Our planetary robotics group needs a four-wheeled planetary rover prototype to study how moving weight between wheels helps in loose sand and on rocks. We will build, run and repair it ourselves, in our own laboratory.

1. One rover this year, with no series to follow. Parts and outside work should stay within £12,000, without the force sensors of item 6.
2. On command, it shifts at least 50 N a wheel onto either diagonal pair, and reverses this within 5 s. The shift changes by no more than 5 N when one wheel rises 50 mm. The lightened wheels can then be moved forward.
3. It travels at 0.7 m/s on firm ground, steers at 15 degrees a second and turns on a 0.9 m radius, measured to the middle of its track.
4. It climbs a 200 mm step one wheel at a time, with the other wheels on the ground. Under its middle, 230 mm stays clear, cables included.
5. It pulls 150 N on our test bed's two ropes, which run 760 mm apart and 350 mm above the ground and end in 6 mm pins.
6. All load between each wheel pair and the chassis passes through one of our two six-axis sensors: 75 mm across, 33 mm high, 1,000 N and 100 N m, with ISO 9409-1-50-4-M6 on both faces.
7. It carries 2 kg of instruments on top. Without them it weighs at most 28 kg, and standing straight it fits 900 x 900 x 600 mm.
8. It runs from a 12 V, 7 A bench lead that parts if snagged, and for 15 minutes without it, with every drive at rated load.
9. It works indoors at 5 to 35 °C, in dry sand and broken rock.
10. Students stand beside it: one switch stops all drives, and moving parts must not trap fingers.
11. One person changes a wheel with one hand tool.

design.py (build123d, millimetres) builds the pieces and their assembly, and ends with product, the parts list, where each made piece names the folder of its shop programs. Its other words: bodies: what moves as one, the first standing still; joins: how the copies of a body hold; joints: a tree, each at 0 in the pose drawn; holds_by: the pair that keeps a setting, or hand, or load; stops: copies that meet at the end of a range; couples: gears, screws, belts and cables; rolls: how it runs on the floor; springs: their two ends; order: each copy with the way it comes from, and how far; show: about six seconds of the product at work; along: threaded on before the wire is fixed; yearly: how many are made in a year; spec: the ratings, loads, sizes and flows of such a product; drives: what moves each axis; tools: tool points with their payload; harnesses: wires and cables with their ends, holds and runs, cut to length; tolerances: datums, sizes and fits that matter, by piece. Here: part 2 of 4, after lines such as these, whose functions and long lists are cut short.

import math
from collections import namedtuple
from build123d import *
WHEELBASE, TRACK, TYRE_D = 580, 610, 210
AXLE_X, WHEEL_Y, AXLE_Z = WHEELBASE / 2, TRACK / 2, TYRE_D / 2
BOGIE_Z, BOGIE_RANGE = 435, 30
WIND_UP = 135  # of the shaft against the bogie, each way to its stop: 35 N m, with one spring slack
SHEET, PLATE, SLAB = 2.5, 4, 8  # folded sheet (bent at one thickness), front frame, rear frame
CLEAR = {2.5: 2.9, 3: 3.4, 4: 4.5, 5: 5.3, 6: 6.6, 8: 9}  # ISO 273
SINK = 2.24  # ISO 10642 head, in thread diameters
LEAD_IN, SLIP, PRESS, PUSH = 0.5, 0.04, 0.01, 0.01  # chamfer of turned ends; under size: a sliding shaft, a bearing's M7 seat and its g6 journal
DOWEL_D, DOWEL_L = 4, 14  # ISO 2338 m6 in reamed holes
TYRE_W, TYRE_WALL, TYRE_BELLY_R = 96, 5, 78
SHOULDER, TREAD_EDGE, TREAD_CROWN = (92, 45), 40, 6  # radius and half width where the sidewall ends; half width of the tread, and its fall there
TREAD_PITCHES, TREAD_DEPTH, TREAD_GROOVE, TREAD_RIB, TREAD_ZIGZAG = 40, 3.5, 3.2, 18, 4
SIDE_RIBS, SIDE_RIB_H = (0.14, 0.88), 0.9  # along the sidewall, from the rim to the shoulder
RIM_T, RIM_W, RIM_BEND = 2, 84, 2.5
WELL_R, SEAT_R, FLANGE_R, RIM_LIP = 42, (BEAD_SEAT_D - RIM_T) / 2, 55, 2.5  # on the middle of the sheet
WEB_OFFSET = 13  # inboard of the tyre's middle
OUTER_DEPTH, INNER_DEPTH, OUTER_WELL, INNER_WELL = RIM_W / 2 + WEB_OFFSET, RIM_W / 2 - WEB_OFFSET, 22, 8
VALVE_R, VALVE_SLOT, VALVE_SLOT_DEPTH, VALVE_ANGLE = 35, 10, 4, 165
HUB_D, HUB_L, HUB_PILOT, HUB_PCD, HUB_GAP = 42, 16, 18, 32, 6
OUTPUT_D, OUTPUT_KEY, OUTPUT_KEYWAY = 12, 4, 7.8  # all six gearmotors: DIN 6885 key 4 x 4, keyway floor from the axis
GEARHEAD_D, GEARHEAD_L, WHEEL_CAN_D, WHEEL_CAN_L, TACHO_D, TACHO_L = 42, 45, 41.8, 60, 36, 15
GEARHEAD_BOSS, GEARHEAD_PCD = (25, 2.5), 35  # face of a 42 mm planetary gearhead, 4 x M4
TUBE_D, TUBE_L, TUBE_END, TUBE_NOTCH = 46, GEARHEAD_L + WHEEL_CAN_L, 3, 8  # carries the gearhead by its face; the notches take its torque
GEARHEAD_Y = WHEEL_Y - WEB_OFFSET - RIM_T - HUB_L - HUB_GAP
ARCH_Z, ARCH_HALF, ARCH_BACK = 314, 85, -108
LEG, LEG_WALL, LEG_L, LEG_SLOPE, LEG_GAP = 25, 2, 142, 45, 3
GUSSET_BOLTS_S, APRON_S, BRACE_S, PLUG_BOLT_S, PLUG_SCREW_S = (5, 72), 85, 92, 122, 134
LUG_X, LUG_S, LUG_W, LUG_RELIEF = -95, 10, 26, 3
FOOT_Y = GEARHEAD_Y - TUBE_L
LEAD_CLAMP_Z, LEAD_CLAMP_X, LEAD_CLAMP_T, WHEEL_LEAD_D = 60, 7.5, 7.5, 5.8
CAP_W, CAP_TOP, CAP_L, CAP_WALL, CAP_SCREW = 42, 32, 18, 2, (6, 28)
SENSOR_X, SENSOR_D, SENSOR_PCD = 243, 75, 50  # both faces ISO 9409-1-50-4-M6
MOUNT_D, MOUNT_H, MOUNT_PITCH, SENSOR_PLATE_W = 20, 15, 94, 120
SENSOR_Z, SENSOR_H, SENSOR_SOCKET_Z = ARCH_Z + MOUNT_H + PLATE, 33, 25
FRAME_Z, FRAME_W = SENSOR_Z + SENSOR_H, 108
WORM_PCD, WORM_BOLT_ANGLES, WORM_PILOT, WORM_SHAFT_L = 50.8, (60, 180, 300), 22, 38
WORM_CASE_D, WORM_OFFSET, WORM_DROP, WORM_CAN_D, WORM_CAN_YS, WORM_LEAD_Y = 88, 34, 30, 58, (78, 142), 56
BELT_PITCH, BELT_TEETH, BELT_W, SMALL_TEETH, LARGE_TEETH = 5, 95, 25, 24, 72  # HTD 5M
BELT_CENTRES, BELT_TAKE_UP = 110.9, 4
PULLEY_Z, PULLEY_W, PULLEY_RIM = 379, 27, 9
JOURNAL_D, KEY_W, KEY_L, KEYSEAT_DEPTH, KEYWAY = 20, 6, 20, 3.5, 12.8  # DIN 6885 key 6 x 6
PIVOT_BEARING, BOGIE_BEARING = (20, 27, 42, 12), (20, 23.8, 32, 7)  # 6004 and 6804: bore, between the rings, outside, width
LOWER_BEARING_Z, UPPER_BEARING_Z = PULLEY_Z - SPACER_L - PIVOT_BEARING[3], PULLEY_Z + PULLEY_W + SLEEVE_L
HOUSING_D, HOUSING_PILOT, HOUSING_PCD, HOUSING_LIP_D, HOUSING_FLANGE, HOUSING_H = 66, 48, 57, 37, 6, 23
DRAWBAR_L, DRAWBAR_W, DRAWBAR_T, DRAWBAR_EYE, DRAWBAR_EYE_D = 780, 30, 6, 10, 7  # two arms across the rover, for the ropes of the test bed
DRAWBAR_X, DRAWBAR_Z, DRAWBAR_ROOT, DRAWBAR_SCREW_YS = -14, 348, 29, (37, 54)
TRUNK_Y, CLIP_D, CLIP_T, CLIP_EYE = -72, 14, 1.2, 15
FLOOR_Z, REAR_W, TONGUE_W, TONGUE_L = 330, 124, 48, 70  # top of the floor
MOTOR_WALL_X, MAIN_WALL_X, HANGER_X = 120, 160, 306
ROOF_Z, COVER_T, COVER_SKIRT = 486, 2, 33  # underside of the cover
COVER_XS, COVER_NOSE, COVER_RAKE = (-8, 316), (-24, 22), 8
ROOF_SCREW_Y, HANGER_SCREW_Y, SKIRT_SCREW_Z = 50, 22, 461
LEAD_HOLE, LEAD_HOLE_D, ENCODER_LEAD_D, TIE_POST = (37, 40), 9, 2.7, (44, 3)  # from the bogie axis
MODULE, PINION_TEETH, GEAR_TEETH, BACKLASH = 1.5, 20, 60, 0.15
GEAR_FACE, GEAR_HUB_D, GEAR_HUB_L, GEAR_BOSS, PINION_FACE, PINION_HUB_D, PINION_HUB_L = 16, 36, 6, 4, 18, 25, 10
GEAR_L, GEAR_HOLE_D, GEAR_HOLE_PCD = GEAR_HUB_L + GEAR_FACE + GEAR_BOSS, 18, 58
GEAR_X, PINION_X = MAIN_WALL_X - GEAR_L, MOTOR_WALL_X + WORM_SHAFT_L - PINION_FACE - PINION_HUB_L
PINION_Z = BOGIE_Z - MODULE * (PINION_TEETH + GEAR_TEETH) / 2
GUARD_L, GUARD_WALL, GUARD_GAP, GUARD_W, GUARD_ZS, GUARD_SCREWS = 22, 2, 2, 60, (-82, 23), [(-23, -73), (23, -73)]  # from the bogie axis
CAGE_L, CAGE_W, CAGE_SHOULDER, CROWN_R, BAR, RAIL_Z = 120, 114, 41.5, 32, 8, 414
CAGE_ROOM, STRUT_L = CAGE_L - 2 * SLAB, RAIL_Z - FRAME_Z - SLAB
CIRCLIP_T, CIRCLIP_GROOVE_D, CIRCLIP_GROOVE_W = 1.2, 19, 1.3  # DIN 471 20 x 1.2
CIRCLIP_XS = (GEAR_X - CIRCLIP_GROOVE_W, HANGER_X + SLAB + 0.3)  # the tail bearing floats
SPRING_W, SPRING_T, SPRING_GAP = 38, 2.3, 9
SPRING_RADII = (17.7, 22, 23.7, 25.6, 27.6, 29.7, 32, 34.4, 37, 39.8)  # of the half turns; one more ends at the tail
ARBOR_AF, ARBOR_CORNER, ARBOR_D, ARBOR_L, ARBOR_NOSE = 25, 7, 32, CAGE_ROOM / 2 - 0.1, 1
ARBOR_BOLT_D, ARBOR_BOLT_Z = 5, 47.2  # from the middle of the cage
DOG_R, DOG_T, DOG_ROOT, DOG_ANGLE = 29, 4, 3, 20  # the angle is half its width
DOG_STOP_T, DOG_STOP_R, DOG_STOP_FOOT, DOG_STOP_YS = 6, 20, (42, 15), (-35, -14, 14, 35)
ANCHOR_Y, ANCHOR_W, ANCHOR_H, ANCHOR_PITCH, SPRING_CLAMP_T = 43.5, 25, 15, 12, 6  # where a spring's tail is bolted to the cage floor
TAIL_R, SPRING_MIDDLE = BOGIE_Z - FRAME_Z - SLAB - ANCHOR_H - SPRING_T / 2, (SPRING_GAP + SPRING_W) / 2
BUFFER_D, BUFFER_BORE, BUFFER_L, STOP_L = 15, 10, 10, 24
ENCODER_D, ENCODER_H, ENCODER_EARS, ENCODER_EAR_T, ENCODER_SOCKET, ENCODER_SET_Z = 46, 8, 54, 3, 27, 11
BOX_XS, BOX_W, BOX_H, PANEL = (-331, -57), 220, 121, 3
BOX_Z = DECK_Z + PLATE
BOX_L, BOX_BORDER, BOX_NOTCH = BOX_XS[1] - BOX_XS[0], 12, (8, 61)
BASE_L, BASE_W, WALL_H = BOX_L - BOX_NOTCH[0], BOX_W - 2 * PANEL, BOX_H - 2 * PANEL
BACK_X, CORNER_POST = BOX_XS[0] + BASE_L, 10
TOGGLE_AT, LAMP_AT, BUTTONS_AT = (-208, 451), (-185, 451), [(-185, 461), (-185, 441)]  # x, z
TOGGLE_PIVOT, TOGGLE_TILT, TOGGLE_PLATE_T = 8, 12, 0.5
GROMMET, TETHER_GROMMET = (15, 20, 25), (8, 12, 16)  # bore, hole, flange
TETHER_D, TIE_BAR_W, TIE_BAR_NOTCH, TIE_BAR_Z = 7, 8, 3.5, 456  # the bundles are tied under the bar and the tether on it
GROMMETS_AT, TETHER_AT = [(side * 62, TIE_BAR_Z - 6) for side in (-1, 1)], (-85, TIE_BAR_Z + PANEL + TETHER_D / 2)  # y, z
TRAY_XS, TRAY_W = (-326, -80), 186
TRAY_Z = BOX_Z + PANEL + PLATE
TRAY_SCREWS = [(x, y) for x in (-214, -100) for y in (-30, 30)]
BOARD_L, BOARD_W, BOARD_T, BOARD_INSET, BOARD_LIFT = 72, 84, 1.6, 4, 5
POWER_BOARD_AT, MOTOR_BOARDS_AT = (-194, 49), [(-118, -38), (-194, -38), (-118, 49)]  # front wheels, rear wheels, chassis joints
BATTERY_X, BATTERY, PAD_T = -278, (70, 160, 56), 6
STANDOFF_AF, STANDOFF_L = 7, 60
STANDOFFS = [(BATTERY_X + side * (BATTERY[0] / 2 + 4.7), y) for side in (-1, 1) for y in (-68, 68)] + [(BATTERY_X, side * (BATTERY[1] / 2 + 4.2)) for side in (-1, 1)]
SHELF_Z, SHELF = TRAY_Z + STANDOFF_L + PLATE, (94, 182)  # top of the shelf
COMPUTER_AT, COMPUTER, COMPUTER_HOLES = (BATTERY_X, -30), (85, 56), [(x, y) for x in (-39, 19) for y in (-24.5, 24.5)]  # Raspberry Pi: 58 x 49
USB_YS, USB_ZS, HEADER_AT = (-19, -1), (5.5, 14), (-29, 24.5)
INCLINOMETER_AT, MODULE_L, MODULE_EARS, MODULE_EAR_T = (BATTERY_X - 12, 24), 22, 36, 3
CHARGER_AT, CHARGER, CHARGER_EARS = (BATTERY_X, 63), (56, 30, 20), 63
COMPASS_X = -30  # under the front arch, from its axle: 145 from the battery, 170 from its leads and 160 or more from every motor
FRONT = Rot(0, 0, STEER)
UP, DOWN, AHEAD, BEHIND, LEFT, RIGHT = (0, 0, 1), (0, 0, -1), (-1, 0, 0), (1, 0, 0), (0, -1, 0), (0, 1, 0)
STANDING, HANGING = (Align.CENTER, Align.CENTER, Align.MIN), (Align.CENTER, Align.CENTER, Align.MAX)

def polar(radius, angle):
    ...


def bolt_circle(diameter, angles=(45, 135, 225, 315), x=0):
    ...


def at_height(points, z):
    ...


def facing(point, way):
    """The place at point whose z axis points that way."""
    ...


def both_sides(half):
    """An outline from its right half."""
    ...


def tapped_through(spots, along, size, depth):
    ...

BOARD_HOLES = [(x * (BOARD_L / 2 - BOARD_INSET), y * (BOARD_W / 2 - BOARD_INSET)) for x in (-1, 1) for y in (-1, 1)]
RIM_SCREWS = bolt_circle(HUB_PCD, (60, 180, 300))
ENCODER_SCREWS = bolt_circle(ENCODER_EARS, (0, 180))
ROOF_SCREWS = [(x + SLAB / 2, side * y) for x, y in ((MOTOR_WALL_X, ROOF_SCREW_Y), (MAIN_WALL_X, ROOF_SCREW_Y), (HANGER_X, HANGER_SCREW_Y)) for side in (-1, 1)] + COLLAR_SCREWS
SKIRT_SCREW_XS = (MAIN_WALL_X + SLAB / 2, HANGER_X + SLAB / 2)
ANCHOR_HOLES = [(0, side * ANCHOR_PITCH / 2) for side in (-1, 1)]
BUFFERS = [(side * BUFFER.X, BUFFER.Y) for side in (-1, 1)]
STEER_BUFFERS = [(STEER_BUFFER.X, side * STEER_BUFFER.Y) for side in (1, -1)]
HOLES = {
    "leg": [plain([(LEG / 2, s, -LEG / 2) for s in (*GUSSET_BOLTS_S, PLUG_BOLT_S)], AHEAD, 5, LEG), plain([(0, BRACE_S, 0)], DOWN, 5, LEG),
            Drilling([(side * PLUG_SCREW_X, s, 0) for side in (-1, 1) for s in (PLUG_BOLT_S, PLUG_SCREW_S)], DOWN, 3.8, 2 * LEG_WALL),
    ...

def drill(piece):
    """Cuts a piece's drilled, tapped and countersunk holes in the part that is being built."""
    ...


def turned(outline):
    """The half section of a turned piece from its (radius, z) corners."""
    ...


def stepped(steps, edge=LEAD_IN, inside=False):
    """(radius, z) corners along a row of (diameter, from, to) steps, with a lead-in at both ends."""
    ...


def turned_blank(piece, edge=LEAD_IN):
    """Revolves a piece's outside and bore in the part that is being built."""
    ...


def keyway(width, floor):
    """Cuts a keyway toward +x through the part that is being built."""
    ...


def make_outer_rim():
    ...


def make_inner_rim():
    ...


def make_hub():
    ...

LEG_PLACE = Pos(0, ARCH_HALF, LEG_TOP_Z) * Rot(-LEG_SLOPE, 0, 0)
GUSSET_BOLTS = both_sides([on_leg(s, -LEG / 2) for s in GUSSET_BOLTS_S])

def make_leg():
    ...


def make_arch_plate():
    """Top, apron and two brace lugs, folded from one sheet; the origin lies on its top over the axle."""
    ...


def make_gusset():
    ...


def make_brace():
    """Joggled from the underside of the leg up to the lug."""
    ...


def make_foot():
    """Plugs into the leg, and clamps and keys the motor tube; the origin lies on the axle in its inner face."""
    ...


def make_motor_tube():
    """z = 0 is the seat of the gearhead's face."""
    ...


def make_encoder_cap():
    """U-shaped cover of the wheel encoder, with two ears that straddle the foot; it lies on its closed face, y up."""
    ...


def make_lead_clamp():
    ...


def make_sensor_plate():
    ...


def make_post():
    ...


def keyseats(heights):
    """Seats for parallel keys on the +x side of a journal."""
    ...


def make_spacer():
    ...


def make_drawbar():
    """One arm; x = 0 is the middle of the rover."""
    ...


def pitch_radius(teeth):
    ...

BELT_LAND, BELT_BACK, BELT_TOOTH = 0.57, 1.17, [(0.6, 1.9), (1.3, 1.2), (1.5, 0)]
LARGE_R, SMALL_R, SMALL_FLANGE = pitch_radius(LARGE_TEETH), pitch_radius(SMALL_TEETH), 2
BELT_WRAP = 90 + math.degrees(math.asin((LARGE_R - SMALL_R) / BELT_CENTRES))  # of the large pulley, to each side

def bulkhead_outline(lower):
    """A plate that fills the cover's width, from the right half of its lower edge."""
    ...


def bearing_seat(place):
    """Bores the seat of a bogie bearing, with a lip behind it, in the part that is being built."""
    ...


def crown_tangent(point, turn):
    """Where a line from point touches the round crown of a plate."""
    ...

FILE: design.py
def make_hanger():
    """Hangs from the cover and carries the tail of the spring shaft, without thrust."""
    corner = (REAR_W / 2, ROOF_Z + COVER_T - COVER_SKIRT - BOGIE_Z - 4)
    with BuildPart() as hanger:
        with BuildSketch():
            add(bulkhead_outline([crown_tangent(corner, -1), corner]))
            Circle(CROWN_R)
        extrude(amount=SLAB)
        bearing_seat(Pos(0, 0, SLAB))
        drill("hanger")
    return hanger.part


def cover_top():
    """The cover between its two bends, with the nose over the pivot."""
    half = REAR_W / 2 - COVER_T
    with BuildSketch() as top:
        side = [(COVER_NOSE[0], -COVER_NOSE[1]), (COVER_XS[0], -half + COVER_T), (COVER_XS[0], -half), (COVER_XS[1], -half)]
        Polygon(*side, *[(x, -y) for x, y in reversed(side)], align=None)
        fillet(top.vertices().group_by(Axis.X)[0], 10)
        with Locations(*ROOF_SCREWS):
            Circle(CLEAR[4] / 2, mode=Mode.SUBTRACT)
    return top.sketch


def cover_skirt():
    """A skirt below its bend."""
    depth = COVER_SKIRT - 2 * COVER_T
    with BuildSketch() as skirt:
        Polygon((COVER_XS[0], 0), (COVER_XS[0] + COVER_RAKE, -depth), (COVER_XS[1], -depth), (COVER_XS[1], 0), align=None)
        fillet(skirt.vertices().group_by(Axis.Y)[0], 2)
        with Locations(*[(x, SKIRT_SCREW_Z - ROOF_Z + COVER_T) for x in SKIRT_SCREW_XS]):
            Circle(CLEAR[4] / 2, mode=Mode.SUBTRACT)
    return skirt.sketch


def make_cover():
    """Roofs gears and springs, and is the upper chord of the rear frame. It stays on: the gears are greased from the side, and the bogie slides off to the rear."""
    with BuildPart() as cover:
        with BuildSketch(Plane.YZ.offset(COVER_XS[0])):
            with Locations((REAR_W / 2 - COVER_T, -COVER_T)):
                Circle(2 * COVER_T)
                Circle(COVER_T, mode=Mode.SUBTRACT)
                Rectangle(2 * COVER_T, 2 * COVER_T, align=Align.MIN, mode=Mode.INTERSECT)
        extrude(amount=COVER_XS[1] - COVER_XS[0])
        extrude(Pos(0, REAR_W / 2, -COVER_T) * (Plane.XZ * cover_skirt()), amount=COVER_T, dir=RIGHT)
        mirror(about=Plane.XZ)
        extrude(cover_top(), amount=COVER_T, dir=UP)
    return cover.part


def make_cage_wall():
    shoulder = (CAGE_SHOULDER, RAIL_Z + BAR - BOGIE_Z)
    with BuildPart() as wall:
        with BuildSketch():
            Polygon(*both_sides([(CAGE_W / 2, FRAME_Z - 2 - BOGIE_Z), (CAGE_W / 2, RAIL_Z - BOGIE_Z), (shoulder[0], RAIL_Z - BOGIE_Z), shoulder, crown_tangent(shoulder, 1)]), align=None)
            Circle(CROWN_R)
        extrude(amount=SLAB)
        bearing_seat(Pos(0, 0, SLAB))
        drill("cage wall")
    return wall.part


def make_cage_floor():
    with BuildPart() as floor:
        Box(CAGE_ROOM, CAGE_W, SLAB, align=STANDING)
        drill("cage floor")
    return floor.part


def make_cage_rail():
    with BuildPart() as rail:
        Box(CAGE_L, BAR, BAR, align=STANDING)
        drill("cage rail")
    return rail.part


def make_cage_strut():
    with BuildPart() as strut:
        Box(BAR, BAR, STRUT_L, align=STANDING)
        drill("cage strut")
    return strut.part


def make_stop_pin():
    with BuildPart() as pin:
        turned_blank("stop pin")
        drill("stop pin")
    return pin.part


def make_anchor_block():
    with BuildPart() as block:
        Box(SPRING_W, ANCHOR_W, ANCHOR_H, align=STANDING)
        drill("anchor block")
    return block.part


def make_spring_clamp():
    with BuildPart() as clamp:
        Box(SPRING_W, ANCHOR_W, SPRING_CLAMP_T, align=STANDING)
        drill("spring clamp")
    return clamp.part


def arbor_square():
    """Three corners drive the spring's inner end; the fourth is rounded off under its first turn."""
    with BuildSketch() as square:
        RectangleRounded(ARBOR_AF, ARBOR_AF, ARBOR_CORNER)
        Rectangle(ARBOR_AF, ARBOR_AF, align=Align.MIN, mode=Mode.SUBTRACT)
        Circle(ARBOR_AF / 2)
    return square.sketch


def make_arbor():
    """Carries one spring, and turns freely on the shaft until its bolt is in. Its dog limits the wind-up; z = 0 is the middle of the cage."""
    with BuildPart() as arbor:
        turned_blank("arbor")
        with BuildSketch(mode=Mode.PRIVATE) as dog:
            Circle(ARBOR_D / 2)
            Polygon((0, 0), polar(2 * DOG_R, -DOG_ANGLE), polar(2 * DOG_R, DOG_ANGLE), align=None)
            fillet(dog.vertices().filter_by_position(Axis.X, 1, ARBOR_D / 2 - 0.1), DOG_ROOT)
        with BuildSketch():
            Circle(DOG_R + 1)
            add(dog.sketch, mode=Mode.SUBTRACT)
        extrude(amount=DOG_T, mode=Mode.SUBTRACT)
        with BuildSketch(Plane.XY.offset(SPRING_GAP / 2)):
            Circle(ARBOR_D)
            add(arbor_square(), mode=Mode.SUBTRACT)
        extrude(amount=ARBOR_L, mode=Mode.SUBTRACT)
        drill("arbor")
    return arbor.part


def make_dog_stop():
    """Stands between the springs; the arbors' dogs meet its flanks at full wind-up, and it bears the motor's stall torque."""
    flank, floor, (half, height) = 180 - WIND_UP - DOG_ANGLE, FRAME_Z + SLAB - BOGIE_Z, DOG_STOP_FOOT
    with BuildPart() as stop:
        with BuildSketch():
            knee = floor + height
            Polygon(*both_sides([(half, floor), (half, knee), (-knee * math.tan(math.radians(flank)), knee), polar(DOG_STOP_R, flank - 90)]), align=None)
        extrude(amount=DOG_STOP_T)
        drill("dog stop")
    return stop.part


GEAR_KEY_Z = GEAR_X + (GEAR_L - GEAR_BOSS) / 2 + 1 - SENSOR_X


def make_spring_shaft():
    """The bogie's pivot; z = 0 is the middle of the cage. Bearings and arbors push on by hand, and the collar stops on the main bulkhead's bearing."""
    with BuildPart() as shaft:
        turned_blank("spring shaft")
        with BuildSketch(*[Plane.XY.offset(x - SENSOR_X) for x in CIRCLIP_XS]):
            Circle(JOURNAL_D)
            Circle(CIRCLIP_GROOVE_D / 2, mode=Mode.SUBTRACT)
        extrude(amount=CIRCLIP_GROOVE_W, mode=Mode.SUBTRACT)
        extrude(keyseats([GEAR_KEY_Z]), amount=KEY_W, mode=Mode.SUBTRACT)
        drill("spring shaft")
    return shaft.part


def tooth_gaps(teeth):
    """The gaps of a 20 degree involute gear that has a tooth on +x."""
    pitch_r, pressure = MODULE * teeth / 2, math.radians(20)
    base_r, root_r, out_r = pitch_r * math.cos(pressure), pitch_r - 1.25 * MODULE, pitch_r + 1.2 * MODULE

    def flank(r, side):
        roll = math.acos(base_r / max(r, base_r))
        half = (math.pi * MODULE / 2 + BACKLASH) / (2 * pitch_r) + math.tan(roll) - roll - math.tan(pressure) + pressure
        return polar(r, side * math.degrees(half))

    start = max(base_r, root_r)
    with BuildSketch() as gap:
        with BuildLine():
            for side in (-1, 1):
                Spline(*[flank(start + (out_r - start) * k / 5, side) for k in range(6)])
                if start > root_r:
                    Line(flank(root_r, side), flank(start, side))
            for r in (root_r, out_r):
                Line(flank(r, -1), flank(r, 1))
        make_face()
    with BuildSketch() as gaps:
        with PolarLocations(0, teeth, start_angle=180 / teeth):
            add(gap.sketch)
    return gaps.sketch


def make_gear():
    with BuildPart() as gear:
        turned_blank("gear")
        extrude(Pos(0, 0, GEAR_HUB_L) * tooth_gaps(GEAR_TEETH), amount=GEAR_FACE, dir=UP, mode=Mode.SUBTRACT)
        keyway(KEY_W, KEYWAY)
        drill("gear")
    return gear.part


HOLES["pinion"] = [tapped_through([(PINION_HUB_D / 2, 0, PINION_HUB_L / 2)], AHEAD, 4, PINION_HUB_D / 2 - OUTPUT_KEYWAY)]


def make_pinion():
    with BuildPart() as pinion:
        turned_blank("pinion")
        extrude(Pos(0, 0, PINION_HUB_L) * tooth_gaps(PINION_TEETH), amount=PINION_FACE, dir=UP, mode=Mode.SUBTRACT)
        keyway(OUTPUT_KEY, OUTPUT_KEYWAY)
        drill("pinion")
    return pinion.part


def make_gear_guard():
    """Keeps fingers out of the mesh and from between gear and cover; z = 0 lies on the main bulkhead."""
    gear_r, pinion_r = (MODULE * (teeth + 2) / 2 + GUARD_GAP for teeth in (GEAR_TEETH, PINION_TEETH))
    bottom, top = GUARD_ZS
    with BuildPart() as guard:
        with BuildSketch():
            Circle(gear_r + GUARD_WALL)
            RectangleRounded(GUARD_W, -bottom, 6, align=(Align.CENTER, Align.MAX))
            with Locations((0, top)):
                Rectangle(REAR_W - GUARD_GAP, GUARD_WALL, align=(Align.CENTER, Align.MAX))
                Rectangle(REAR_W, gear_r, align=(Align.CENTER, Align.MIN), mode=Mode.SUBTRACT)
            Circle(gear_r, mode=Mode.SUBTRACT)
            with Locations((0, PINION_Z - BOGIE_Z)):
                Circle(pinion_r, mode=Mode.SUBTRACT)
                Rectangle(1.8 * pinion_r, 2 * pinion_r, align=(Align.CENTER, Align.MIN), mode=Mode.SUBTRACT)
        extrude(amount=GUARD_L, dir=DOWN)
        with Locations(*[facing((*p, -GUARD_L), DOWN) for p in GUARD_SCREWS]):
            CounterBoreHole(CLEAR[4] / 2, 4.3, GUARD_L - 6)
    return guard.part


# ================================================================ Box (level panels keep the front half's x and y)
def make_box_base():
    with BuildPart() as base:
        with BuildSketch():
            with Locations((BOX_XS[0] + PANEL, 0)):
                Rectangle(BASE_L - PANEL, BASE_W, align=(Align.MIN, Align.CENTER))
            with Locations(*TRAY_SCREWS):
                Circle(CLEAR[4] / 2, mode=Mode.SUBTRACT)
            with Locations(*STANDOFFS):  # room for the screw heads under the tray
                Circle(4.5, mode=Mode.SUBTRACT)
        extrude(amount=PANEL)
    return base.part


def make_lid():
    with BuildPart() as lid:
        with Locations((BOX_XS[0], 0)):
            Box(BOX_L, BOX_W, PANEL, align=(Align.MIN, Align.CENTER, Align.MIN))
        drill("lid")
    return lid.part


def make_box_front():
    with BuildPart() as front:
        Box(BOX_W, BOX_H - PANEL, PANEL, align=(Align.CENTER, Align.MIN, Align.MIN))
    return front.part


def make_box_back():
    with BuildPart() as back:
        Box(BASE_W - 2 * PANEL, WALL_H, PANEL, align=(Align.CENTER, Align.MIN, Align.MIN))
        with Locations((0, -BOX_Z - PANEL)):
            with Locations(*GROMMETS_AT):
                Hole(GROMMET[1] / 2)
            with Locations(TETHER_AT):
                Hole(TETHER_GROMMET[1] / 2)
    return back.part


def make_valance():
    with BuildPart() as valance:
        Box(BASE_W, BOX_H - BOX_NOTCH[1] - PANEL, PANEL, align=(Align.CENTER, Align.MIN, Align.MIN))
    return valance.part


def make_side_frame():
    with BuildPart() as frame:
        with BuildSketch():
            with Locations((PANEL, 0)):  # the front and the lid lap over it
                Rectangle(BOX_L - PANEL, BOX_H - PANEL, align=Align.MIN)
            with Locations((BOX_L / 2, BOX_H / 2)):
                Rectangle(BOX_L - 2 * BOX_BORDER, BOX_H - 2 * BOX_BORDER, mode=Mode.SUBTRACT)
            with Locations((BASE_L, 0)):
                Rectangle(*BOX_NOTCH, align=Align.MIN, mode=Mode.SUBTRACT)
        extrude(amount=PANEL)
    return frame.part


def make_side_panel():
    with BuildPart() as panel:
        Box(BASE_L - PANEL, WALL_H, PANEL, align=Align.MIN)
    return panel.part


def make_switch_panel():
    with BuildPart() as panel:
        add(make_side_panel())
        with Locations((-BOX_XS[0] - PANEL, -BOX_Z - PANEL)):
            with Locations(TOGGLE_AT):
                Hole(6.1)  # for an M12 x 0.75 bush
            with Locations(LAMP_AT, *BUTTONS_AT):
                Hole(3.1)  # for M6 x 0.75 barrels
    return panel.part


def make_corner_post():
    with BuildPart() as post:
        Box(CORNER_POST, CORNER_POST, WALL_H, align=STANDING)
        drill("corner post")
    return post.part


def make_tie_bar():
    with BuildPart() as bar:
        with BuildSketch():
            with Locations((TIE_BAR_NOTCH / 2, 0)):
                Rectangle(TIE_BAR_W + TIE_BAR_NOTCH, BASE_W - 2 * (PANEL + CORNER_POST))
            for places, (_, hole, _) in ((GROMMETS_AT, GROMMET), ([TETHER_AT], TETHER_GROMMET)):  # room for the grommets' barbs
                with Locations(*[(TIE_BAR_W / 2, y) for y, _ in places]):
                    Rectangle(TIE_BAR_NOTCH, hole, align=(Align.MIN, Align.CENTER), mode=Mode.SUBTRACT)
            with Locations(*[(0, y) for y, _ in (*GROMMETS_AT, TETHER_AT)]), GridLocations(0, 9, 1, 2):
                SlotOverall(4, 2.5, mode=Mode.SUBTRACT)
        extrude(amount=PANEL)
    return bar.part


def make_tray():
    with BuildPart() as tray:
        with BuildSketch():
            with Locations((sum(TRAY_XS) / 2, 0)):
                RectangleRounded(TRAY_XS[1] - TRAY_XS[0], TRAY_W, 4)
            with Locations(*TRAY_SCREWS, *STANDOFFS):
                Circle(CLEAR[4] / 2, mode=Mode.SUBTRACT)
        extrude(amount=PLATE)
        drill("tray")
    return tray.part


def make_shelf():
    with BuildPart() as shelf:
        with BuildSketch():
            with Locations((BATTERY_X, 0)):
                RectangleRounded(*SHELF, 4)
            with Locations(*STANDOFFS):
                Circle(CLEAR[4] / 2, mode=Mode.SUBTRACT)
        extrude(amount=PLATE)
        drill("shelf")
    return shelf.part


def make_battery_pad():
    """Foam, which the shelf squeezes by a third."""
    with BuildPart() as pad:
        Box(BATTERY[0] - 10, BATTERY[1] - 10, PAD_T, align=STANDING)
    return pad.part


def bare_board():
    with BuildPart() as board:
        with BuildSketch():
            Rectangle(BOARD_L, BOARD_W)
            with Locations(*BOARD_HOLES):
                Circle(1.6, mode=Mode.SUBTRACT)
        extrude(amount=BOARD_T)
    return board.part


def make_motor_board():
    """A microcontroller, two fused H-bridges and the filtered encoder inputs."""
    return bare_board()


def make_power_board():
    """Fuses, the drives' relay with its precharge, and the 5 V converter."""
    return bare_board()


# ================================================================ Bought units
BEAD_R, BEAD_Z = SEAT_R + RIM_T / 2, RIM_W / 2 - 3 - RIM_T / 2
TYRE_INSIDE = [(BEAD_R + 0.1, BEAD_Z - 9), (TYRE_BELLY_R - 4, TYRE_W / 2 - TYRE_WALL - 3), (SHOULDER[0] - 2, SHOULDER[1] - 10), (TYRE_D / 2 - TREAD_DEPTH - TYRE_WALL, 0)]


def make_tyre():
    """Turf tyre with five rows of chevron blocks; each sidewall has a fitting line and a scuff rib."""
    flip = lambda p: (p[0], -p[1])
    crown = lambda z, depth=0: (TYRE_D / 2 - TREAD_CROWN * max(z * z - (TREAD_RIB / 2) ** 2, 0) / TREAD_EDGE**2 - depth, z)
    lip = (FLANGE_R + RIM_LIP + 1.5, BEAD_Z + RIM_LIP)
    tread = [(crown(z, depth)[0], z + side * TREAD_GROOVE / 2) for z in (TREAD_RIB / 2, 3 * TREAD_RIB / 2) for side, depth in ((-1, 0), (-1, TREAD_DEPTH + 1), (1, TREAD_DEPTH + 1), (1, 0))]
    tread += [crown(TREAD_EDGE), SHOULDER]
    with BuildPart() as groove:
        with BuildSketch(Plane.YZ):
            line = [(TREAD_ZIGZAG * (k % 2 - 0.5), k * TREAD_RIB / 2) for k in (-6, *range(-4, 5), 6)]
            Polygon(*[(y + TREAD_GROOVE / 2, z) for y, z in line], *[(y - TREAD_GROOVE / 2, z) for y, z in reversed(line)], align=None)
        extrude(amount=TYRE_D)
        with BuildSketch(Plane.XZ):
            floor = [*[crown(z, TREAD_DEPTH) for z in (TREAD_RIB / 2, 3 * TREAD_RIB / 2)], (SHOULDER[0] + 2, SHOULDER[1]), (TYRE_D / 2 + 5, SHOULDER[1])]
            Polygon(*floor[::-1], *map(flip, floor), align=None)
        extrude(amount=TREAD_RIB, both=True, mode=Mode.INTERSECT)
    with BuildPart() as tyre:
        with BuildSketch(Plane.XZ):
            with BuildLine():
                Polyline(*tread[::-1], *map(flip, tread))
                ThreePointArc(TYRE_INSIDE[2], TYRE_INSIDE[3], flip(TYRE_INSIDE[2]))
                for side in (tuple, flip):
                    wall = ThreePointArc(side(lip), side((TYRE_BELLY_R, TYRE_W / 2)), side(SHOULDER))
                    ThreePointArc(*map(side, TYRE_INSIDE[:3]))
                    Polyline(*map(side, (lip, (FLANGE_R + 0.5, BEAD_Z), (BEAD_R + RIM_BEND, BEAD_Z), (BEAD_R - 0.1, BEAD_Z - RIM_BEND), (BEAD_R - 0.1, BEAD_Z - 8), TYRE_INSIDE[0])))
            make_face()
            with Locations(*[side(((wall @ t).X, (wall @ t).Y)) for t in SIDE_RIBS for side in (tuple, flip)]):
                RegularPolygon(SIDE_RIB_H, 4)
        revolve()
        with PolarLocations(0, TREAD_PITCHES, start_angle=180 / TREAD_PITCHES):
            add(groove.part, mode=Mode.SUBTRACT)
    return tyre.part


def make_inner_tube():
    flip = lambda p: (p[0], -p[1])
    well = WELL_R + RIM_T / 2 + 0.1
    with BuildPart() as tube:
        with BuildSketch(Plane.XZ) as section:
            with BuildLine():
                ThreePointArc(TYRE_INSIDE[2], TYRE_INSIDE[3], flip(TYRE_INSIDE[2]))
                for side in (tuple, flip):
                    ThreePointArc(*map(side, TYRE_INSIDE[:3]))
                seat = TYRE_INSIDE[0][0]
                Polyline(TYRE_INSIDE[0], (seat, OUTER_WELL - WEB_OFFSET + 4), (well, OUTER_WELL - WEB_OFFSET - 2), (well, 2 - INNER_WELL - WEB_OFFSET), (seat, -4 - INNER_WELL - WEB_OFFSET), flip(TYRE_INSIDE[0]))
            make_face()
            offset(amount=-0.1)
            offset(section.sketch, -1, mode=Mode.SUBTRACT)
        revolve()
        with Locations(facing((VALVE_R, 0, -WEB_OFFSET), BEHIND)):  # bent valve
            Cylinder(2.5, well + 0.6 - VALVE_R, align=STANDING)
        with Locations((VALVE_R, 0, -WEB_OFFSET - 4)):
            Cylinder(4.5, 10, align=STANDING)
            Cylinder(3.5, 30, align=STANDING)
            with Locations((0, 0, 24)):
                Cylinder(4.5, 11, align=STANDING)
    return tube.part


def make_wheel_motor():
    """Gearhead, can and encoder; the origin is the gearhead's face."""
    can, tacho, (boss_d, boss_h) = -TUBE_L, -TUBE_L - TACHO_L, GEARHEAD_BOSS
    with BuildPart() as motor:
        body = stepped([(TACHO_D, tacho, can), (WHEEL_CAN_D, can, -GEARHEAD_L), (GEARHEAD_D, -GEARHEAD_L, 0)])
        revolve(turned([(0, tacho), *body, (boss_d / 2, 0), (boss_d / 2, boss_h), (OUTPUT_D / 2 + 0.03, boss_h), (OUTPUT_D / 2 + 0.03, -24), (0, -24)]), Axis.Z)
        with Locations(*bolt_circle(GEARHEAD_PCD)):
            Hole(2, 8.5)
        with Locations((0, -TACHO_D / 2, can - TACHO_L / 2)):  # Mini-Fit 2 x 3 socket
            Box(14, 8, 10, align=(Align.CENTER, Align.MIN, Align.CENTER))
    return motor.part


def output_shaft(length, key_middle, key_length):
    """A gearmotor's output shaft, with the key that it comes with."""
    with BuildPart() as shaft:
        revolve(turned([(0, -23.9), *stepped([(OUTPUT_D - SLIP / 2, -23.9, length)]), (0, length)]), Axis.Z)
        with BuildSketch(Plane.YZ):
            with Locations((0, key_middle)):
                SlotOverall(key_length, OUTPUT_KEY, rotation=90)
        extrude(amount=OUTPUT_KEYWAY - 0.3)
    return shaft.part


WHEEL_SHAFT_L = HUB_GAP + HUB_L + 2 * RIM_T


def make_wheel_shaft():
    with BuildPart() as shaft:
        add(output_shaft(WHEEL_SHAFT_L - 1, HUB_GAP + 9.5, 16))
        with Locations((0, 0, HUB_GAP)):  # shoulder for the hub
            Cylinder(8, HUB_GAP - GEARHEAD_BOSS[1] - 0.1, align=HANGING)
        with Locations((0, 0, WHEEL_SHAFT_L - 1)):
            Hole(2.5, 13)
    return shaft.part


def make_worm_case():
    """Die-cast case of the worm gearmotor; the origin is its mounting face, and the worm lies toward +x."""
    r = WORM_CASE_D / 2
    with BuildPart() as case:
        revolve(turned([(0, -45), (9, -45), (11, -42), (20, -42), (21, -43), (24, -43), (25, -42), (r - 4, -42), (r - 2, -40), (r - 2, -38), (r, -38), (r, -34), (r - 2, -34), (r - 4, -24), (24, -20),
                        (21, -1), ((WORM_PILOT - SLIP) / 2, -1), ((WORM_PILOT - SLIP) / 2, 3), (0, 3)]), Axis.Z)
        with Locations(*bolt_circle(WORM_PCD, WORM_BOLT_ANGLES)):
            Cone(8, 6.5, 26, align=HANGING)
            Hole(3, 14)
        with Locations(*at_height(bolt_circle(WORM_CASE_D + 4, (65, 140, 220, 295)), -41)):  # ears of the cover
            Cylinder(6, 11, align=STANDING)
            Cylinder(3, 2, align=HANGING)
        with Locations(facing((WORM_OFFSET, 0, -WORM_DROP), RIGHT)):
            Cylinder(12, 76)
            with Locations((0, 0, 30)):
                Cone(15, WORM_CAN_D / 2 - 2, 14, align=STANDING)
            with Locations((0, 0, 44)):  # brush holder
                Cylinder(WORM_CAN_D / 2 - 2, WORM_CAN_YS[0] - 44, align=STANDING)
        with Locations((WORM_OFFSET, -30, -WORM_DROP)):  # thrust bearing of the worm
            Box(29, 20, 25)
        with BuildSketch(Plane.XY.offset(-42)):  # the cover reaches over the worm
            with Locations((WORM_OFFSET, 0)):
                RectangleRounded(36, 52, 8)
        extrude(amount=8)
        with Locations((WORM_OFFSET, WORM_LEAD_Y, -WORM_DROP)):  # grommet of the leads
            Cylinder(6, WORM_CAN_D / 2, align=HANGING)
        Hole(OUTPUT_D / 2 + 0.03, 24)
    return case.part


def make_worm_can():
    r, length = WORM_CAN_D / 2, WORM_CAN_YS[1] - WORM_CAN_YS[0]
    with BuildPart() as can:
        with BuildSketch(Plane.XZ) as section:
            Polygon((0, 0), (r + 0.5, 0), (r + 0.5, 3), (r - 0.5, 3), (r - 0.5, 14), (r, 15), (r, length), (15, length + 1), (14, length + 10), (7, length + 10), (6.5, length + 17), (0, length + 17), align=None)
            fillet(section.vertices().filter_by(lambda v: v.Y == length), 6)
            fillet(section.vertices().filter_by(lambda v: v.X in (14, 6.5)), 3)
        revolve()
    return can.part


def make_worm_shaft():
    return output_shaft(WORM_SHAFT_L, 21, 32)


def make_force_sensor():
    r = SENSOR_D / 2
    with BuildPart() as sensor:
        revolve(turned([(0, 0), *stepped([(63, 0, 4), (SENSOR_D - 2, 4, 12), (SENSOR_D - 5, 12, 14), (SENSOR_D, 14, SENSOR_H)]), (0, SENSOR_H)]), Axis.Z)
        with Locations(*at_height(bolt_circle(SENSOR_PCD), 0), *at_height(bolt_circle(SENSOR_PCD), SENSOR_H)):
            Hole(3, 10)
        with Locations(*[facing((*polar(r - 1, a), 8), (*polar(1, a), 0)) for a in range(15, 360, 30)]):
            Hole(2, 1.5)
        with Locations((0, -r - 2, SENSOR_SOCKET_Z)):
            Box(24, 8, 13, align=(Align.CENTER, Align.MIN, Align.CENTER))
    return sensor.part

def make_sensor_socket():
    """The force sensor's M8 socket, in its status lamp."""
    with BuildPart() as socket:
        Box(14, 12, 5, align=STANDING)
        fillet(socket.edges().filter_by(Axis.Z), 3)
    return socket.part


def make_rubber_mount():
    with BuildPart() as mount:
        revolve(turned([(0, 0), *stepped([(MOUNT_D, 0, 2), (MOUNT_D - 1, 3, MOUNT_H - 3), (MOUNT_D, MOUNT_H - 2, MOUNT_H)]), (0, MOUNT_H)]), Axis.Z)
        with Locations((0, 0, 0), (0, 0, MOUNT_H)):
            Hole(2.5, 6.6)
    return mount.part


def make_spiral_spring():
    """As fitted, at half its load: the inner end wraps three corners of the arbor, then half turns of growing radius lead to a straight tail with two holes."""
    start, corner = (ARBOR_AF + SPRING_T) / 2, ARBOR_CORNER + SPRING_T / 2
    with BuildPart() as spring:
        with BuildSketch():
            with BuildLine():
                tip = -ANCHOR_Y - ANCHOR_W / 2
                for side in (-SPRING_T / 2, SPRING_T / 2):
                    x, flat = start, start + side
                    FilletPolyline((0, flat), (-flat, flat), (-flat, -flat), (flat, -flat), (flat, 0), radius=corner + side)
                    for k, radius in enumerate(SPRING_RADII):
                        CenterArc((x - (-1) ** k * radius, 0), radius + side, 180 * (k % 2), 180)
                        x -= (-1) ** k * 2 * radius
                    CenterArc(((x - TAIL_R) / 2, 0), (x + TAIL_R) / 2 + side, 0, 180)
                    Line((-TAIL_R - side, 0), (-TAIL_R - side, tip))
                Line((0, ARBOR_AF / 2), (0, ARBOR_AF / 2 + SPRING_T))
                Line((-TAIL_R - SPRING_T / 2, tip), (-TAIL_R + SPRING_T / 2, tip))
            make_face()
        extrude(amount=SPRING_W, dir=UP)
        with Locations(*[facing((-TAIL_R, v - ANCHOR_Y, SPRING_W / 2), BEHIND) for _, v in ANCHOR_HOLES]):
            Hole(CLEAR[5] / 2, SPRING_T)
    return spring.part


def pulley_rim(teeth):
    with BuildSketch() as rim:
        Circle(pitch_radius(teeth) - BELT_LAND)
        with PolarLocations(pitch_radius(teeth) - BELT_LAND, teeth):
            SlotOverall(4.4, 3.3, mode=Mode.SUBTRACT)
    return rim.sketch


SMALL_HUB_D, SMALL_HUB_L = 27, 8


def make_small_pulley():
    with BuildPart() as pulley:
        extrude(pulley_rim(SMALL_TEETH), amount=PULLEY_W)
        with Locations((0, 0, -1), (0, 0, PULLEY_W)):
            Cylinder(SMALL_R + SMALL_FLANGE, 1, align=STANDING)
        Cylinder(SMALL_HUB_D / 2, SMALL_HUB_L, align=HANGING)
        Hole(OUTPUT_D / 2)
        keyway(OUTPUT_KEY, OUTPUT_KEYWAY)
        with Locations(facing((SMALL_HUB_D / 2, 0, -SMALL_HUB_L / 2), BEHIND)):
            Hole(2, SMALL_HUB_D / 2)
    return pulley.part


def make_large_pulley():
    with BuildPart() as pulley:
        extrude(pulley_rim(LARGE_TEETH), amount=PULLEY_W)
        with BuildSketch(Plane.XY, Plane.XY.offset(PULLEY_W)):
            Circle(LARGE_R - PULLEY_RIM)
            Circle(20, mode=Mode.SUBTRACT)
        extrude(amount=10, both=True, mode=Mode.SUBTRACT)
        Hole(JOURNAL_D / 2)
        keyway(KEY_W, KEYWAY)
    return pulley.part


def make_belt():
    """Round the large pulley at the origin and the small one ahead of it."""
    large, small, wrap = LARGE_R, SMALL_R, math.radians(BELT_WRAP)
    run = BELT_CENTRES * math.sin(wrap)

    def point(s, out):
        """s along the pitch line from the back of the large pulley, and out from it."""
        side, s = math.copysign(1, s), abs(s)
        straight = min(max(s - large * wrap, 0), run)
        if straight < run:
            a = min(s / large, wrap)
            return (large + out) * math.cos(a) - straight * math.sin(a), side * ((large + out) * math.sin(a) + straight * math.cos(a))
        a = wrap + (s - large * wrap - run) / small
        return (small + out) * math.cos(a) - BELT_CENTRES, side * (small + out) * math.sin(a)

    tooth = [(-u, depth) for u, depth in reversed(BELT_TOOTH)] + BELT_TOOTH
    with BuildPart() as belt:
        with BuildSketch():
            with BuildLine():
                a, b, c, d = (point(side * s, BELT_BACK) for side in (-1, 1) for s in (large * wrap, large * wrap + run))
                ThreePointArc(a, (large + BELT_BACK, 0), c)
                ThreePointArc(b, (-BELT_CENTRES - small - BELT_BACK, 0), d)
                Line(a, b)
                Line(c, d)
            make_face()
            Polygon(*[point((k - BELT_TEETH // 2) * BELT_PITCH + u, -BELT_LAND - depth) for k in range(BELT_TEETH) for u, depth in tooth], align=None, mode=Mode.SUBTRACT)
        extrude(amount=BELT_W)
    return belt.part


def make_encoder():
    with BuildPart() as encoder:
        Cylinder(ENCODER_D / 2, ENCODER_H, align=STANDING)
        with BuildSketch():
            SlotCenterToCenter(ENCODER_EARS, 10)
        extrude(amount=ENCODER_EAR_T)
        Box(12, ENCODER_SOCKET, ENCODER_H, align=(Align.CENTER, Align.MIN, Align.MIN))  # JST GH socket
        Hole(13.1)
        Hole(17, 1.6)
        with Locations(*ENCODER_SCREWS):
            Hole(CLEAR[3] / 2)
    return encoder.part


def make_encoder_hub():
    with BuildPart() as hub:
        top = ENCODER_SET_Z + 2.5
        revolve(turned([(JOURNAL_D / 2 + 0.01, 1.8), (13, 1.8), (13, ENCODER_H + 0.2), (15, ENCODER_H + 0.2), (15, top), (JOURNAL_D / 2 + 0.01, top)]), Axis.Z)
        with Locations(facing((-15, 0, ENCODER_SET_Z), AHEAD)):
            Hole(1.5, 8)
    return hub.part


def ring(bore, outside, height, edge=0.0):
    with BuildPart() as body:
        Cylinder(outside / 2, height, align=STANDING)
        Hole(bore / 2)
        if edge:
            chamfer(body.edges().filter_by(GeomType.CIRCLE), edge)
    return body.part


def make_inner_ring(bearing):
    return ring(bearing[0], bearing[1], bearing[3], 0.3)


def make_outer_ring(bearing):
    return ring(bearing[1] + 0.1, bearing[2], bearing[3], 0.3)


def make_key():
    """DIN 6885 A; it lies along z on the +x side of a journal."""
    with BuildPart() as key:
        extrude(keyseats([0]), amount=KEY_W)
    return key.part


def make_circlip():
    inner = CIRCLIP_GROOVE_D / 2
    with BuildPart() as clip:
        with BuildSketch():
            with Locations((0, 0.5)):
                Circle(inner + 2.1)
            with Locations((0, -inner)):
                Rectangle(11.6, 8)
            Circle(inner + 4, mode=Mode.INTERSECT)
            Circle(inner, mode=Mode.SUBTRACT)
            Rectangle(3.6, 2 * inner, align=(Align.CENTER, Align.MAX), mode=Mode.SUBTRACT)
            with Locations((-3.8, -10.9), (3.8, -10.9)):
                Circle(1, mode=Mode.SUBTRACT)
        extrude(amount=CIRCLIP_T)
    return clip.part


def make_battery():
    with BuildPart() as battery:
        Box(*BATTERY, align=STANDING)
        fillet(battery.edges().filter_by(Axis.Y), 4)
    return battery.part


def make_computer():
    with BuildPart() as computer:
        with BuildSketch():
            RectangleRounded(*COMPUTER, 3)
            with Locations(*COMPUTER_HOLES):
                Circle(1.4, mode=Mode.SUBTRACT)
        extrude(amount=BOARD_T)
        with Locations((0, 0, BOARD_T)):
            with Locations(*[(COMPUTER[0] / 2 - 6.5, y) for y in USB_YS]):
                Box(17, 14.5, 17, align=STANDING)
            with Locations((COMPUTER[0] / 2 - 8.5, 18)):  # network socket
                Box(21, 16, 13.5, align=STANDING)
            with Locations((-10, HEADER_AT[1])):  # pin header
                Box(51, 5, 2.5, align=STANDING)
            with Locations((-12, 2)):  # processor and heat sink
                Box(15, 15, 3, align=STANDING)
                with GridLocations(3.5, 0, 5, 1):
                    Box(1, 15, 9, align=STANDING)
    return computer.part


def sensor_module(height):
    with BuildPart() as module:
        with BuildSketch():
            RectangleRounded(12, MODULE_EARS + 8, 3)
            with GridLocations(0, MODULE_EARS, 1, 2):
                Circle(CLEAR[3] / 2, mode=Mode.SUBTRACT)
        extrude(amount=MODULE_EAR_T)
        Box(MODULE_L, MODULE_EARS - 8, height, align=STANDING)
    return module.part


def make_inclinometer():
    return sensor_module(18)


def make_compass():
    return sensor_module(12)


def make_charger():
    with BuildPart() as charger:
        with BuildSketch():
            RectangleRounded(CHARGER_EARS + 7, 12, 3)
            with GridLocations(CHARGER_EARS, 0, 2, 1):
                Circle(CLEAR[3] / 2, mode=Mode.SUBTRACT)
        extrude(amount=MODULE_EAR_T)
        Box(*CHARGER, align=STANDING)
    return charger.part


def make_toggle_plate():
    """The on and off plate under the toggle's nut."""
    with BuildPart() as plate:
        with BuildSketch():
            Circle(9)
            RectangleRounded(9, 33, 1.5)
            Circle(6.1, mode=Mode.SUBTRACT)
        extrude(amount=TOGGLE_PLATE_T)
    return plate.part


def make_toggle():
    with BuildPart() as switch:
        Box(14, 24, 15, align=HANGING)
        with Locations((0, 0, -15)), GridLocations(0, 10, 1, 2):
            Box(3, 0.8, 5, align=HANGING)
        Cylinder(6, 11, align=STANDING)
        with Locations((0, 0, TOGGLE_PIVOT)):
            Hole(3.55, 3.55)
    return switch.part


def make_toggle_lever():
    with BuildPart() as lever:
        Sphere(3.5)
        Cone(1.8, 2.5, 17, align=STANDING)
        fillet(lever.edges().sort_by(Axis.Z)[-1], 1.8)
    return lever.part


def panel_fitting(cap):
    """A push button or lamp with an M6 x 0.75 barrel; z = 0 is the panel's face."""
    with BuildPart() as fitting:
        Cylinder(3, 12, align=HANGING)
        with Locations((0, 0, -12)), GridLocations(3, 0, 2, 1):
            Box(0.6, 1.6, 3, align=HANGING)
        Cone(4.2, 3.6, 1.5, align=STANDING)
        Cylinder(2.5, cap, align=STANDING)
        fillet(fitting.edges().sort_by(Axis.Z)[-1], cap / 3)
    return fitting.part


def make_button():
    return panel_fitting(3)


def make_lamp():
    return panel_fitting(4)


def make_grommet(bore, hole, flange):
    with BuildPart() as grommet:
        Cylinder(flange / 2, 2, align=STANDING)
        fillet(grommet.edges(), 0.8)
        Cylinder(hole / 2, PANEL, align=HANGING)
        with Locations((0, 0, -PANEL)):  # barb
            Cone(hole / 2 - 0.8, hole / 2 + 0.7, 3, align=HANGING)
        Hole(bore / 2)
    return grommet.part


def make_lead_bush(leads):
    with BuildPart() as bush:
        Cylinder(LEAD_HOLE_D / 2 + 0.25, SLAB, align=HANGING)
        chamfer(bush.edges().sort_by(Axis.Z)[0], LEAD_IN)
        Cylinder(LEAD_HOLE_D / 2 + 1.5, 1, align=STANDING)
        Hole(leads * ENCODER_LEAD_D / 2)
    return bush.part


def make_clip():
    """Closed; the bundle runs along y."""
    with BuildPart() as clip:
        with BuildSketch(Plane.XZ):
            Rectangle(CLIP_EYE + 5, 2 * CLIP_T, align=Align.MIN)
            with Locations((0, CLIP_D / 2 + CLIP_T)):
                Circle(CLIP_D / 2 + CLIP_T)
                Circle(CLIP_D / 2, mode=Mode.SUBTRACT)
        extrude(amount=5, both=True)
        fillet(clip.edges().filter_by(Axis.Z).group_by(Axis.X)[-1], 4)
        with Locations((CLIP_EYE, 0)):
            Hole(2.2)
    return clip.part


def make_standoff():
    with BuildPart() as standoff:
        with BuildSketch():
            RegularPolygon(STANDOFF_AF / 2, 6, major_radius=False)
        extrude(amount=STANDOFF_L)
        with Locations((0, 0, 0), (0, 0, STANDOFF_L)):
            Hole(2, 10)
    return standoff.part


# ================================================================ Fasteners (the origin is the face that bears on the work)
# Screws in tapped metal are set with medium thread locker
def hexagon_socket(across, top, depth):
    with BuildSketch(Plane.XY.offset(top)) as socket:
        RegularPolygon(across / 2, 6, major_radius=False)
    extrude(socket.sketch, amount=-depth, mode=Mode.SUBTRACT)


def make_button_screw(d, length):
    head, height, key = {3: (5.7, 1.65, 2), 4: (7.6, 2.2, 2.5), 5: (9.5, 2.75, 3), 6: (10.5, 3.3, 4)}[d]
    with BuildPart() as screw:
        with BuildSketch(Plane.XZ):
            with BuildLine():
                edge = Polyline((key * 0.65, height), (0, height), (0, -length), (d / 2, -length), (d / 2, 0), (head / 2, 0), (head / 2, height / 7))
                RadiusArc(edge @ 0, edge @ 1, head / 2)
            make_face()
        revolve()
        hexagon_socket(key, height, height * 0.6)
    return screw.part


def make_countersunk_screw(d, length):
    with BuildPart() as screw:
        revolve(turned([(0, 0), (0, -length), (d / 2, -length), (d / 2, -(SINK - 1) * d / 2), (SINK * d / 2, 0)]), Axis.Z)
        hexagon_socket({3: 2, 4: 2.5, 5: 3, 6: 4, 8: 5}[d], 0, d * 0.4)
    return screw.part


def make_cap_screw(d, length):
    head, key = {2.5: (4.5, 2), 3: (5.5, 2.5)}[d]
    with BuildPart() as screw:
        Cylinder(head / 2, d, align=STANDING)
        Cylinder(d / 2, length, align=HANGING)
        hexagon_socket(key, d, d / 2)
    return screw.part


def make_arbor_bolt():
    """A shoulder screw whose ground shank takes the spring's torque in double shear."""
    with BuildPart() as bolt:
        Cylinder(4.5, 4, align=STANDING)
        Cylinder((ARBOR_BOLT_D - PUSH) / 2, ARBOR_AF, align=HANGING)
        Cylinder(2, ARBOR_AF + 8, align=HANGING)
        hexagon_socket(2.5, 4, 2)
    return bolt.part


def make_dowel():
    with BuildPart() as dowel:
        Cylinder(DOWEL_D / 2, DOWEL_L, align=STANDING)
        chamfer(dowel.edges().filter_by(GeomType.CIRCLE), 0.4)
    return dowel.part


def make_hexagon_bolt(length):
    with BuildPart() as bolt:
        with BuildSketch():
            RegularPolygon(5, 6, major_radius=False)
        extrude(amount=4)
        Cylinder(3, length, align=HANGING)
    return bolt.part


def make_tapping_screw(d, length):
    with BuildPart() as screw:
        revolve(turned([(0, -length), (0.1 * d, -length), (d / 2, 0.8 * d - length), (d / 2, 0), (0.95 * d, 0), (0.95 * d, 0.48 * d), (0.62 * d, 0.83 * d), (0, 0.83 * d)]), Axis.Z)
        with Locations((0, 0, 0.83 * d)), PolarLocations(0, 2, angular_range=180):
            Box(d, d / 4, d, mode=Mode.SUBTRACT)
    return screw.part


def make_set_screw(d, length):
    with BuildPart() as screw:
        Cylinder(d / 2, length, align=HANGING)
        hexagon_socket(d / 2, 0, 2)
    return screw.part


def make_nut(d, across, height, collar=0.0):
    with BuildPart() as nut:
        with BuildSketch():
            RegularPolygon(across / 2, 6, major_radius=False)
        extrude(amount=height)
        if collar:
            Cylinder(across / 2 - 0.4, height + collar, align=STANDING)
        Hole(d / 2)
    return nut.part


# ================================================================ Places
HALF_TURN, FLIP = Rot(0, 0, 180), Rot(180, 0, 0)
ARCHES = [FRONT * HALF_TURN * Pos(AXLE_X, 0, 0), Pos(AXLE_X, 0, 0)]  # front, rear
CORNERS = [arch * turn for arch in ARCHES for turn in (Rot(), HALF_TURN)]  # front left, front right, rear right, rear left; y points outboard
OUTWARD = (1, -1, 1, -1)  # where the apron lies along each corner's x
LEGS = [corner * LEG_PLACE for corner in CORNERS]
BRACES = [leg * Pos(0, BRACE_S, -LEG) * Rot(0, 0, math.degrees(math.atan2(LUG_S - BRACE_S, out * LUG_X))) for leg, out in zip(LEGS, OUTWARD)]
FEET = [corner * Pos(0, FOOT_Y, AXLE_Z) for corner in CORNERS]
GEARHEADS = [corner * Pos(0, GEARHEAD_Y, AXLE_Z) * Rot(-90, 0, 0) for corner in CORNERS]
AXLES = [gearhead * Rot(0, 0, VALVE_ANGLE) for gearhead in GEARHEADS]
WEBS = [axle * Pos(0, 0, HUB_GAP + HUB_L + RIM_T) for axle in AXLES]
LEAD_CLAMPS = [foot * Pos(0, 0, LEAD_CLAMP_Z) * Rot(90, 0, 0) for foot in FEET]
SENSORS = [FRONT * Pos(-SENSOR_X, 0, SENSOR_Z), Pos(SENSOR_X, 0, SENSOR_Z)]
SENSOR_SOCKETS = [sensor * Pos(0, -SENSOR_D / 2 - 2, SENSOR_SOCKET_Z) * Rot(90, 0, 0) for sensor in SENSORS]
WORMS = [FRONT * Pos(-BELT_CENTRES, 0, FRAME_Z), Plane((MOTOR_WALL_X, 0, PINION_Z), UP, BEHIND).location]  # steering, bogie
OUTPUTS = [WORMS[0], WORMS[1] * Rot(0, 0, 180 / PINION_TEETH)]
SHAFT = Plane((SENSOR_X, 0, BOGIE_Z), UP, BEHIND).location
ARBORS = [SHAFT * FLIP, SHAFT]  # the front one is the rear one turned over
CAGE_FLOOR = Pos(SENSOR_X, 0, FRAME_Z)
CAGE_WALLS = [Pos(SENSOR_X, 0, BOGIE_Z) * turn * Plane.YZ.offset(-CAGE_L / 2).location for turn in (Rot(), HALF_TURN)]
DRAWBAR = FRONT * Plane((DRAWBAR_X, 0, DRAWBAR_Z), RIGHT, BEHIND).location
CLIP = DRAWBAR * Pos(TRUNK_Y, 0, DRAWBAR_T) * HALF_TURN
COMPASS = ARCHES[0] * Pos(COMPASS_X, 0, ARCH_Z - SHEET) * HALF_TURN * FLIP
LEFT_PANEL = FRONT * Plane.XZ.offset(BASE_W / 2).location
BACK_WALL = FRONT * Plane.YZ.offset(BACK_X).location
TOGGLE = LEFT_PANEL * Pos(*TOGGLE_AT, -PANEL)
BOARDS = [FRONT * Pos(*at, TRAY_Z + BOARD_LIFT) for at in (POWER_BOARD_AT, *MOTOR_BOARDS_AT)]
COMPUTER_PLACE = FRONT * Pos(*COMPUTER_AT, SHELF_Z + BOARD_LIFT)


def upright(x):
    """The place of a plate of the rear frame whose front face lies at x."""
    return Pos(0, 0, BOGIE_Z) * Plane.YZ.offset(x).location


STOP_PINS = [*[upright(MAIN_WALL_X + SLAB) * Pos(*p) for p in BUFFERS], *[Pos(*p, FLOOR_Z) for p in STEER_BUFFERS]]
LEAD_BUSHES = [upright(MOTOR_WALL_X) * Pos(*LEAD_HOLE) * FLIP, *[upright(x + SLAB) * Pos(*LEAD_HOLE) for x in (MAIN_WALL_X, HANGER_X)]]
ENCODERS = [FRONT * Pos(0, 0, BOX_Z + HOUSING_H), upright(HANGER_X + SLAB), CAGE_WALLS[0] * FLIP]  # steering, shaft to chassis, shaft to bogie

if __name__ == "__main__":
    outer_rim, inner_rim, hub, tyre, inner_tube = make_outer_rim(), make_inner_rim(), make_hub(), make_tyre(), make_inner_tube()
    leg, arch_plate, gusset, brace, foot = make_leg(), make_arch_plate(), make_gusset(), make_brace(), make_foot()
    encoder_cap, lead_clamp, motor_tube, wheel_motor, wheel_shaft = make_encoder_cap(), make_lead_clamp(), make_motor_tube(), make_wheel_motor(), make_wheel_shaft()
    sensor_plate, force_sensor, sensor_socket, rubber_mount = make_sensor_plate(), make_force_sensor(), make_sensor_socket(), make_rubber_mount()
    worm_case, worm_can, worm_shaft, encoder, encoder_hub = make_worm_case(), make_worm_can(), make_worm_shaft(), make_encoder(), make_encoder_hub()
    post, spacer, key, circlip, lead_bush = make_post(), make_spacer(), make_key(), make_circlip(), make_lead_bush(2)
    drawbar, stop_pin, buffer = make_drawbar(), make_stop_pin(), ring(BUFFER_BORE, BUFFER_D, BUFFER_L)
    cage_wall, cage_rail, cage_strut, dowel = make_cage_wall(), make_cage_rail(), make_cage_strut(), make_dowel()
    spiral_spring, arbor, arbor_bolt, arbor_nut, anchor_block, spring_clamp = make_spiral_spring(), make_arbor(), make_arbor_bolt(), make_nut(4, 7, 3.2, 1.8), make_anchor_block(), make_spring_clamp()
    side_frame, corner_post, motor_board, standoff, grommet, button = make_side_frame(), make_corner_post(), make_motor_board(), make_standoff(), make_grommet(*GROMMET), make_button()
    pivot_inner, pivot_outer, bogie_inner, bogie_outer = (make(size) for size in (PIVOT_BEARING, BOGIE_BEARING) for make in (make_inner_ring, make_outer_ring))
    m3x8, m3x16, m3x6, m4x8, m4x10, m4x12, m5x8, m5x10, m5x12, m5x35, m5x40, m6x12, m6x16 = (make_button_screw(*size) for size in (
        (3, 8), (3, 16), (3, 6), (4, 8), (4, 10), (4, 12), (5, 8), (5, 10), (5, 12), (5, 35), (5, 40), (6, 12), (6, 16)))
    sunk_m3x10, sunk_m3x12, sunk_m3x16, sunk_m4x12, sunk_m4x16, sunk_m5x16, sunk_m6x16 = (make_countersunk_screw(*size) for size in ((3, 10), (3, 12), (3, 16), (4, 12), (4, 16), (5, 16), (6, 16)))
    pinch_screw, board_screw, computer_screw, motor_bolt = make_cap_screw(3, 20), make_cap_screw(3, 10), make_cap_screw(2.5, 10), make_hexagon_bolt(18)
    small_tapper, large_tapper, hub_set_screw, drive_set_screw = make_tapping_screw(2.9, 13), make_tapping_screw(3.5, 9.5), make_set_screw(3, 5), make_set_screw(4, 5)
    saddle_screw, lock_nut, pinch_nut, panel_nut = make_tapping_screw(3.5, 13), make_nut(5, 8, 4.7, 1.5), make_nut(3, 5.5, 2.4), make_nut(6, 8, 2)
    axle_washer, motor_washer, board_spacer, computer_spacer = ring(5.3, 20, 1.5), ring(6.4, 12, 1.6), ring(3.2, 6, BOARD_LIFT), ring(2.7, 5, BOARD_LIFT)
    pivot_bearings = [Pos(0, 0, z) for z in (LOWER_BEARING_Z, UPPER_BEARING_Z)]
    bogie_bearings = [upright(MAIN_WALL_X), *[plate * Pos(0, 0, SLAB - BOGIE_BEARING[3]) for plate in (upright(HANGER_X), *CAGE_WALLS)]]
    motor_seats = [worm * Pos(*p, t) for worm, t in zip(WORMS, (PLATE, SLAB)) for p in bolt_circle(WORM_PCD, WORM_BOLT_ANGLES)]
    legs = list(zip(LEGS, OUTWARD))
    wall_z = BOX_Z + PANEL

    assembly = Compound(children=[
        *[arch * Pos(0, 0, ARCH_Z) * arch_plate for arch in ARCHES],  # Arch plate
        *[place * leg for place in LEGS],  # Leg
        *[arch * Pos(0, 0, ARCH_Z) * Plane.YZ.offset(-LEG / 2 - SHEET).location * gusset for arch in ARCHES],  # Gusset
        *[place * brace for place in BRACES],  # Brace
        *[place * foot for place in FEET],  # Foot
        *[place * Plane((0, -CAP_L, 0), AHEAD, RIGHT).location * encoder_cap for place in FEET],  # Encoder cap
        *[place * lead_clamp for place in LEAD_CLAMPS],  # Lead clamp
        *[place * motor_tube for place in GEARHEADS],  # Motor tube
        *[place * wheel_motor for place in GEARHEADS],  # Wheel motor
        *[place * Pos(*p, TUBE_END) * m4x10 for place in GEARHEADS for p in bolt_circle(GEARHEAD_PCD)],  # Gearhead screw
        *[place * wheel_shaft for place in AXLES],  # Wheel motor shaft
        *[place * Pos(0, 0, HUB_GAP) * hub for place in AXLES],  # Hub
        *[place * outer_rim for place in WEBS],  # Outer rim
        *[place * FLIP * inner_rim for place in WEBS],  # Inner rim
        *[place * Pos(0, 0, WEB_OFFSET) * tyre for place in WEBS],  # Tyre
        *[place * Pos(0, 0, WEB_OFFSET) * inner_tube for place in WEBS],  # Inner tube
        *[place * Pos(*p, RIM_T) * m4x12 for place in WEBS for p in RIM_SCREWS],  # Rim screw
        *[place * Pos(0, 0, RIM_T) * axle_washer for place in WEBS],  # Axle washer
        *[place * Pos(0, 0, RIM_T + 1.5) * m5x12 for place in WEBS],  # Axle screw
        *[arch * facing((LEG / 2 + SHEET, *p), BEHIND) * m5x40 for arch in ARCHES for p in GUSSET_BOLTS],  # Gusset bolt
        *[arch * facing((-LEG / 2 - SHEET, *p), AHEAD) * lock_nut for arch in ARCHES for p in GUSSET_BOLTS],  # Gusset nut
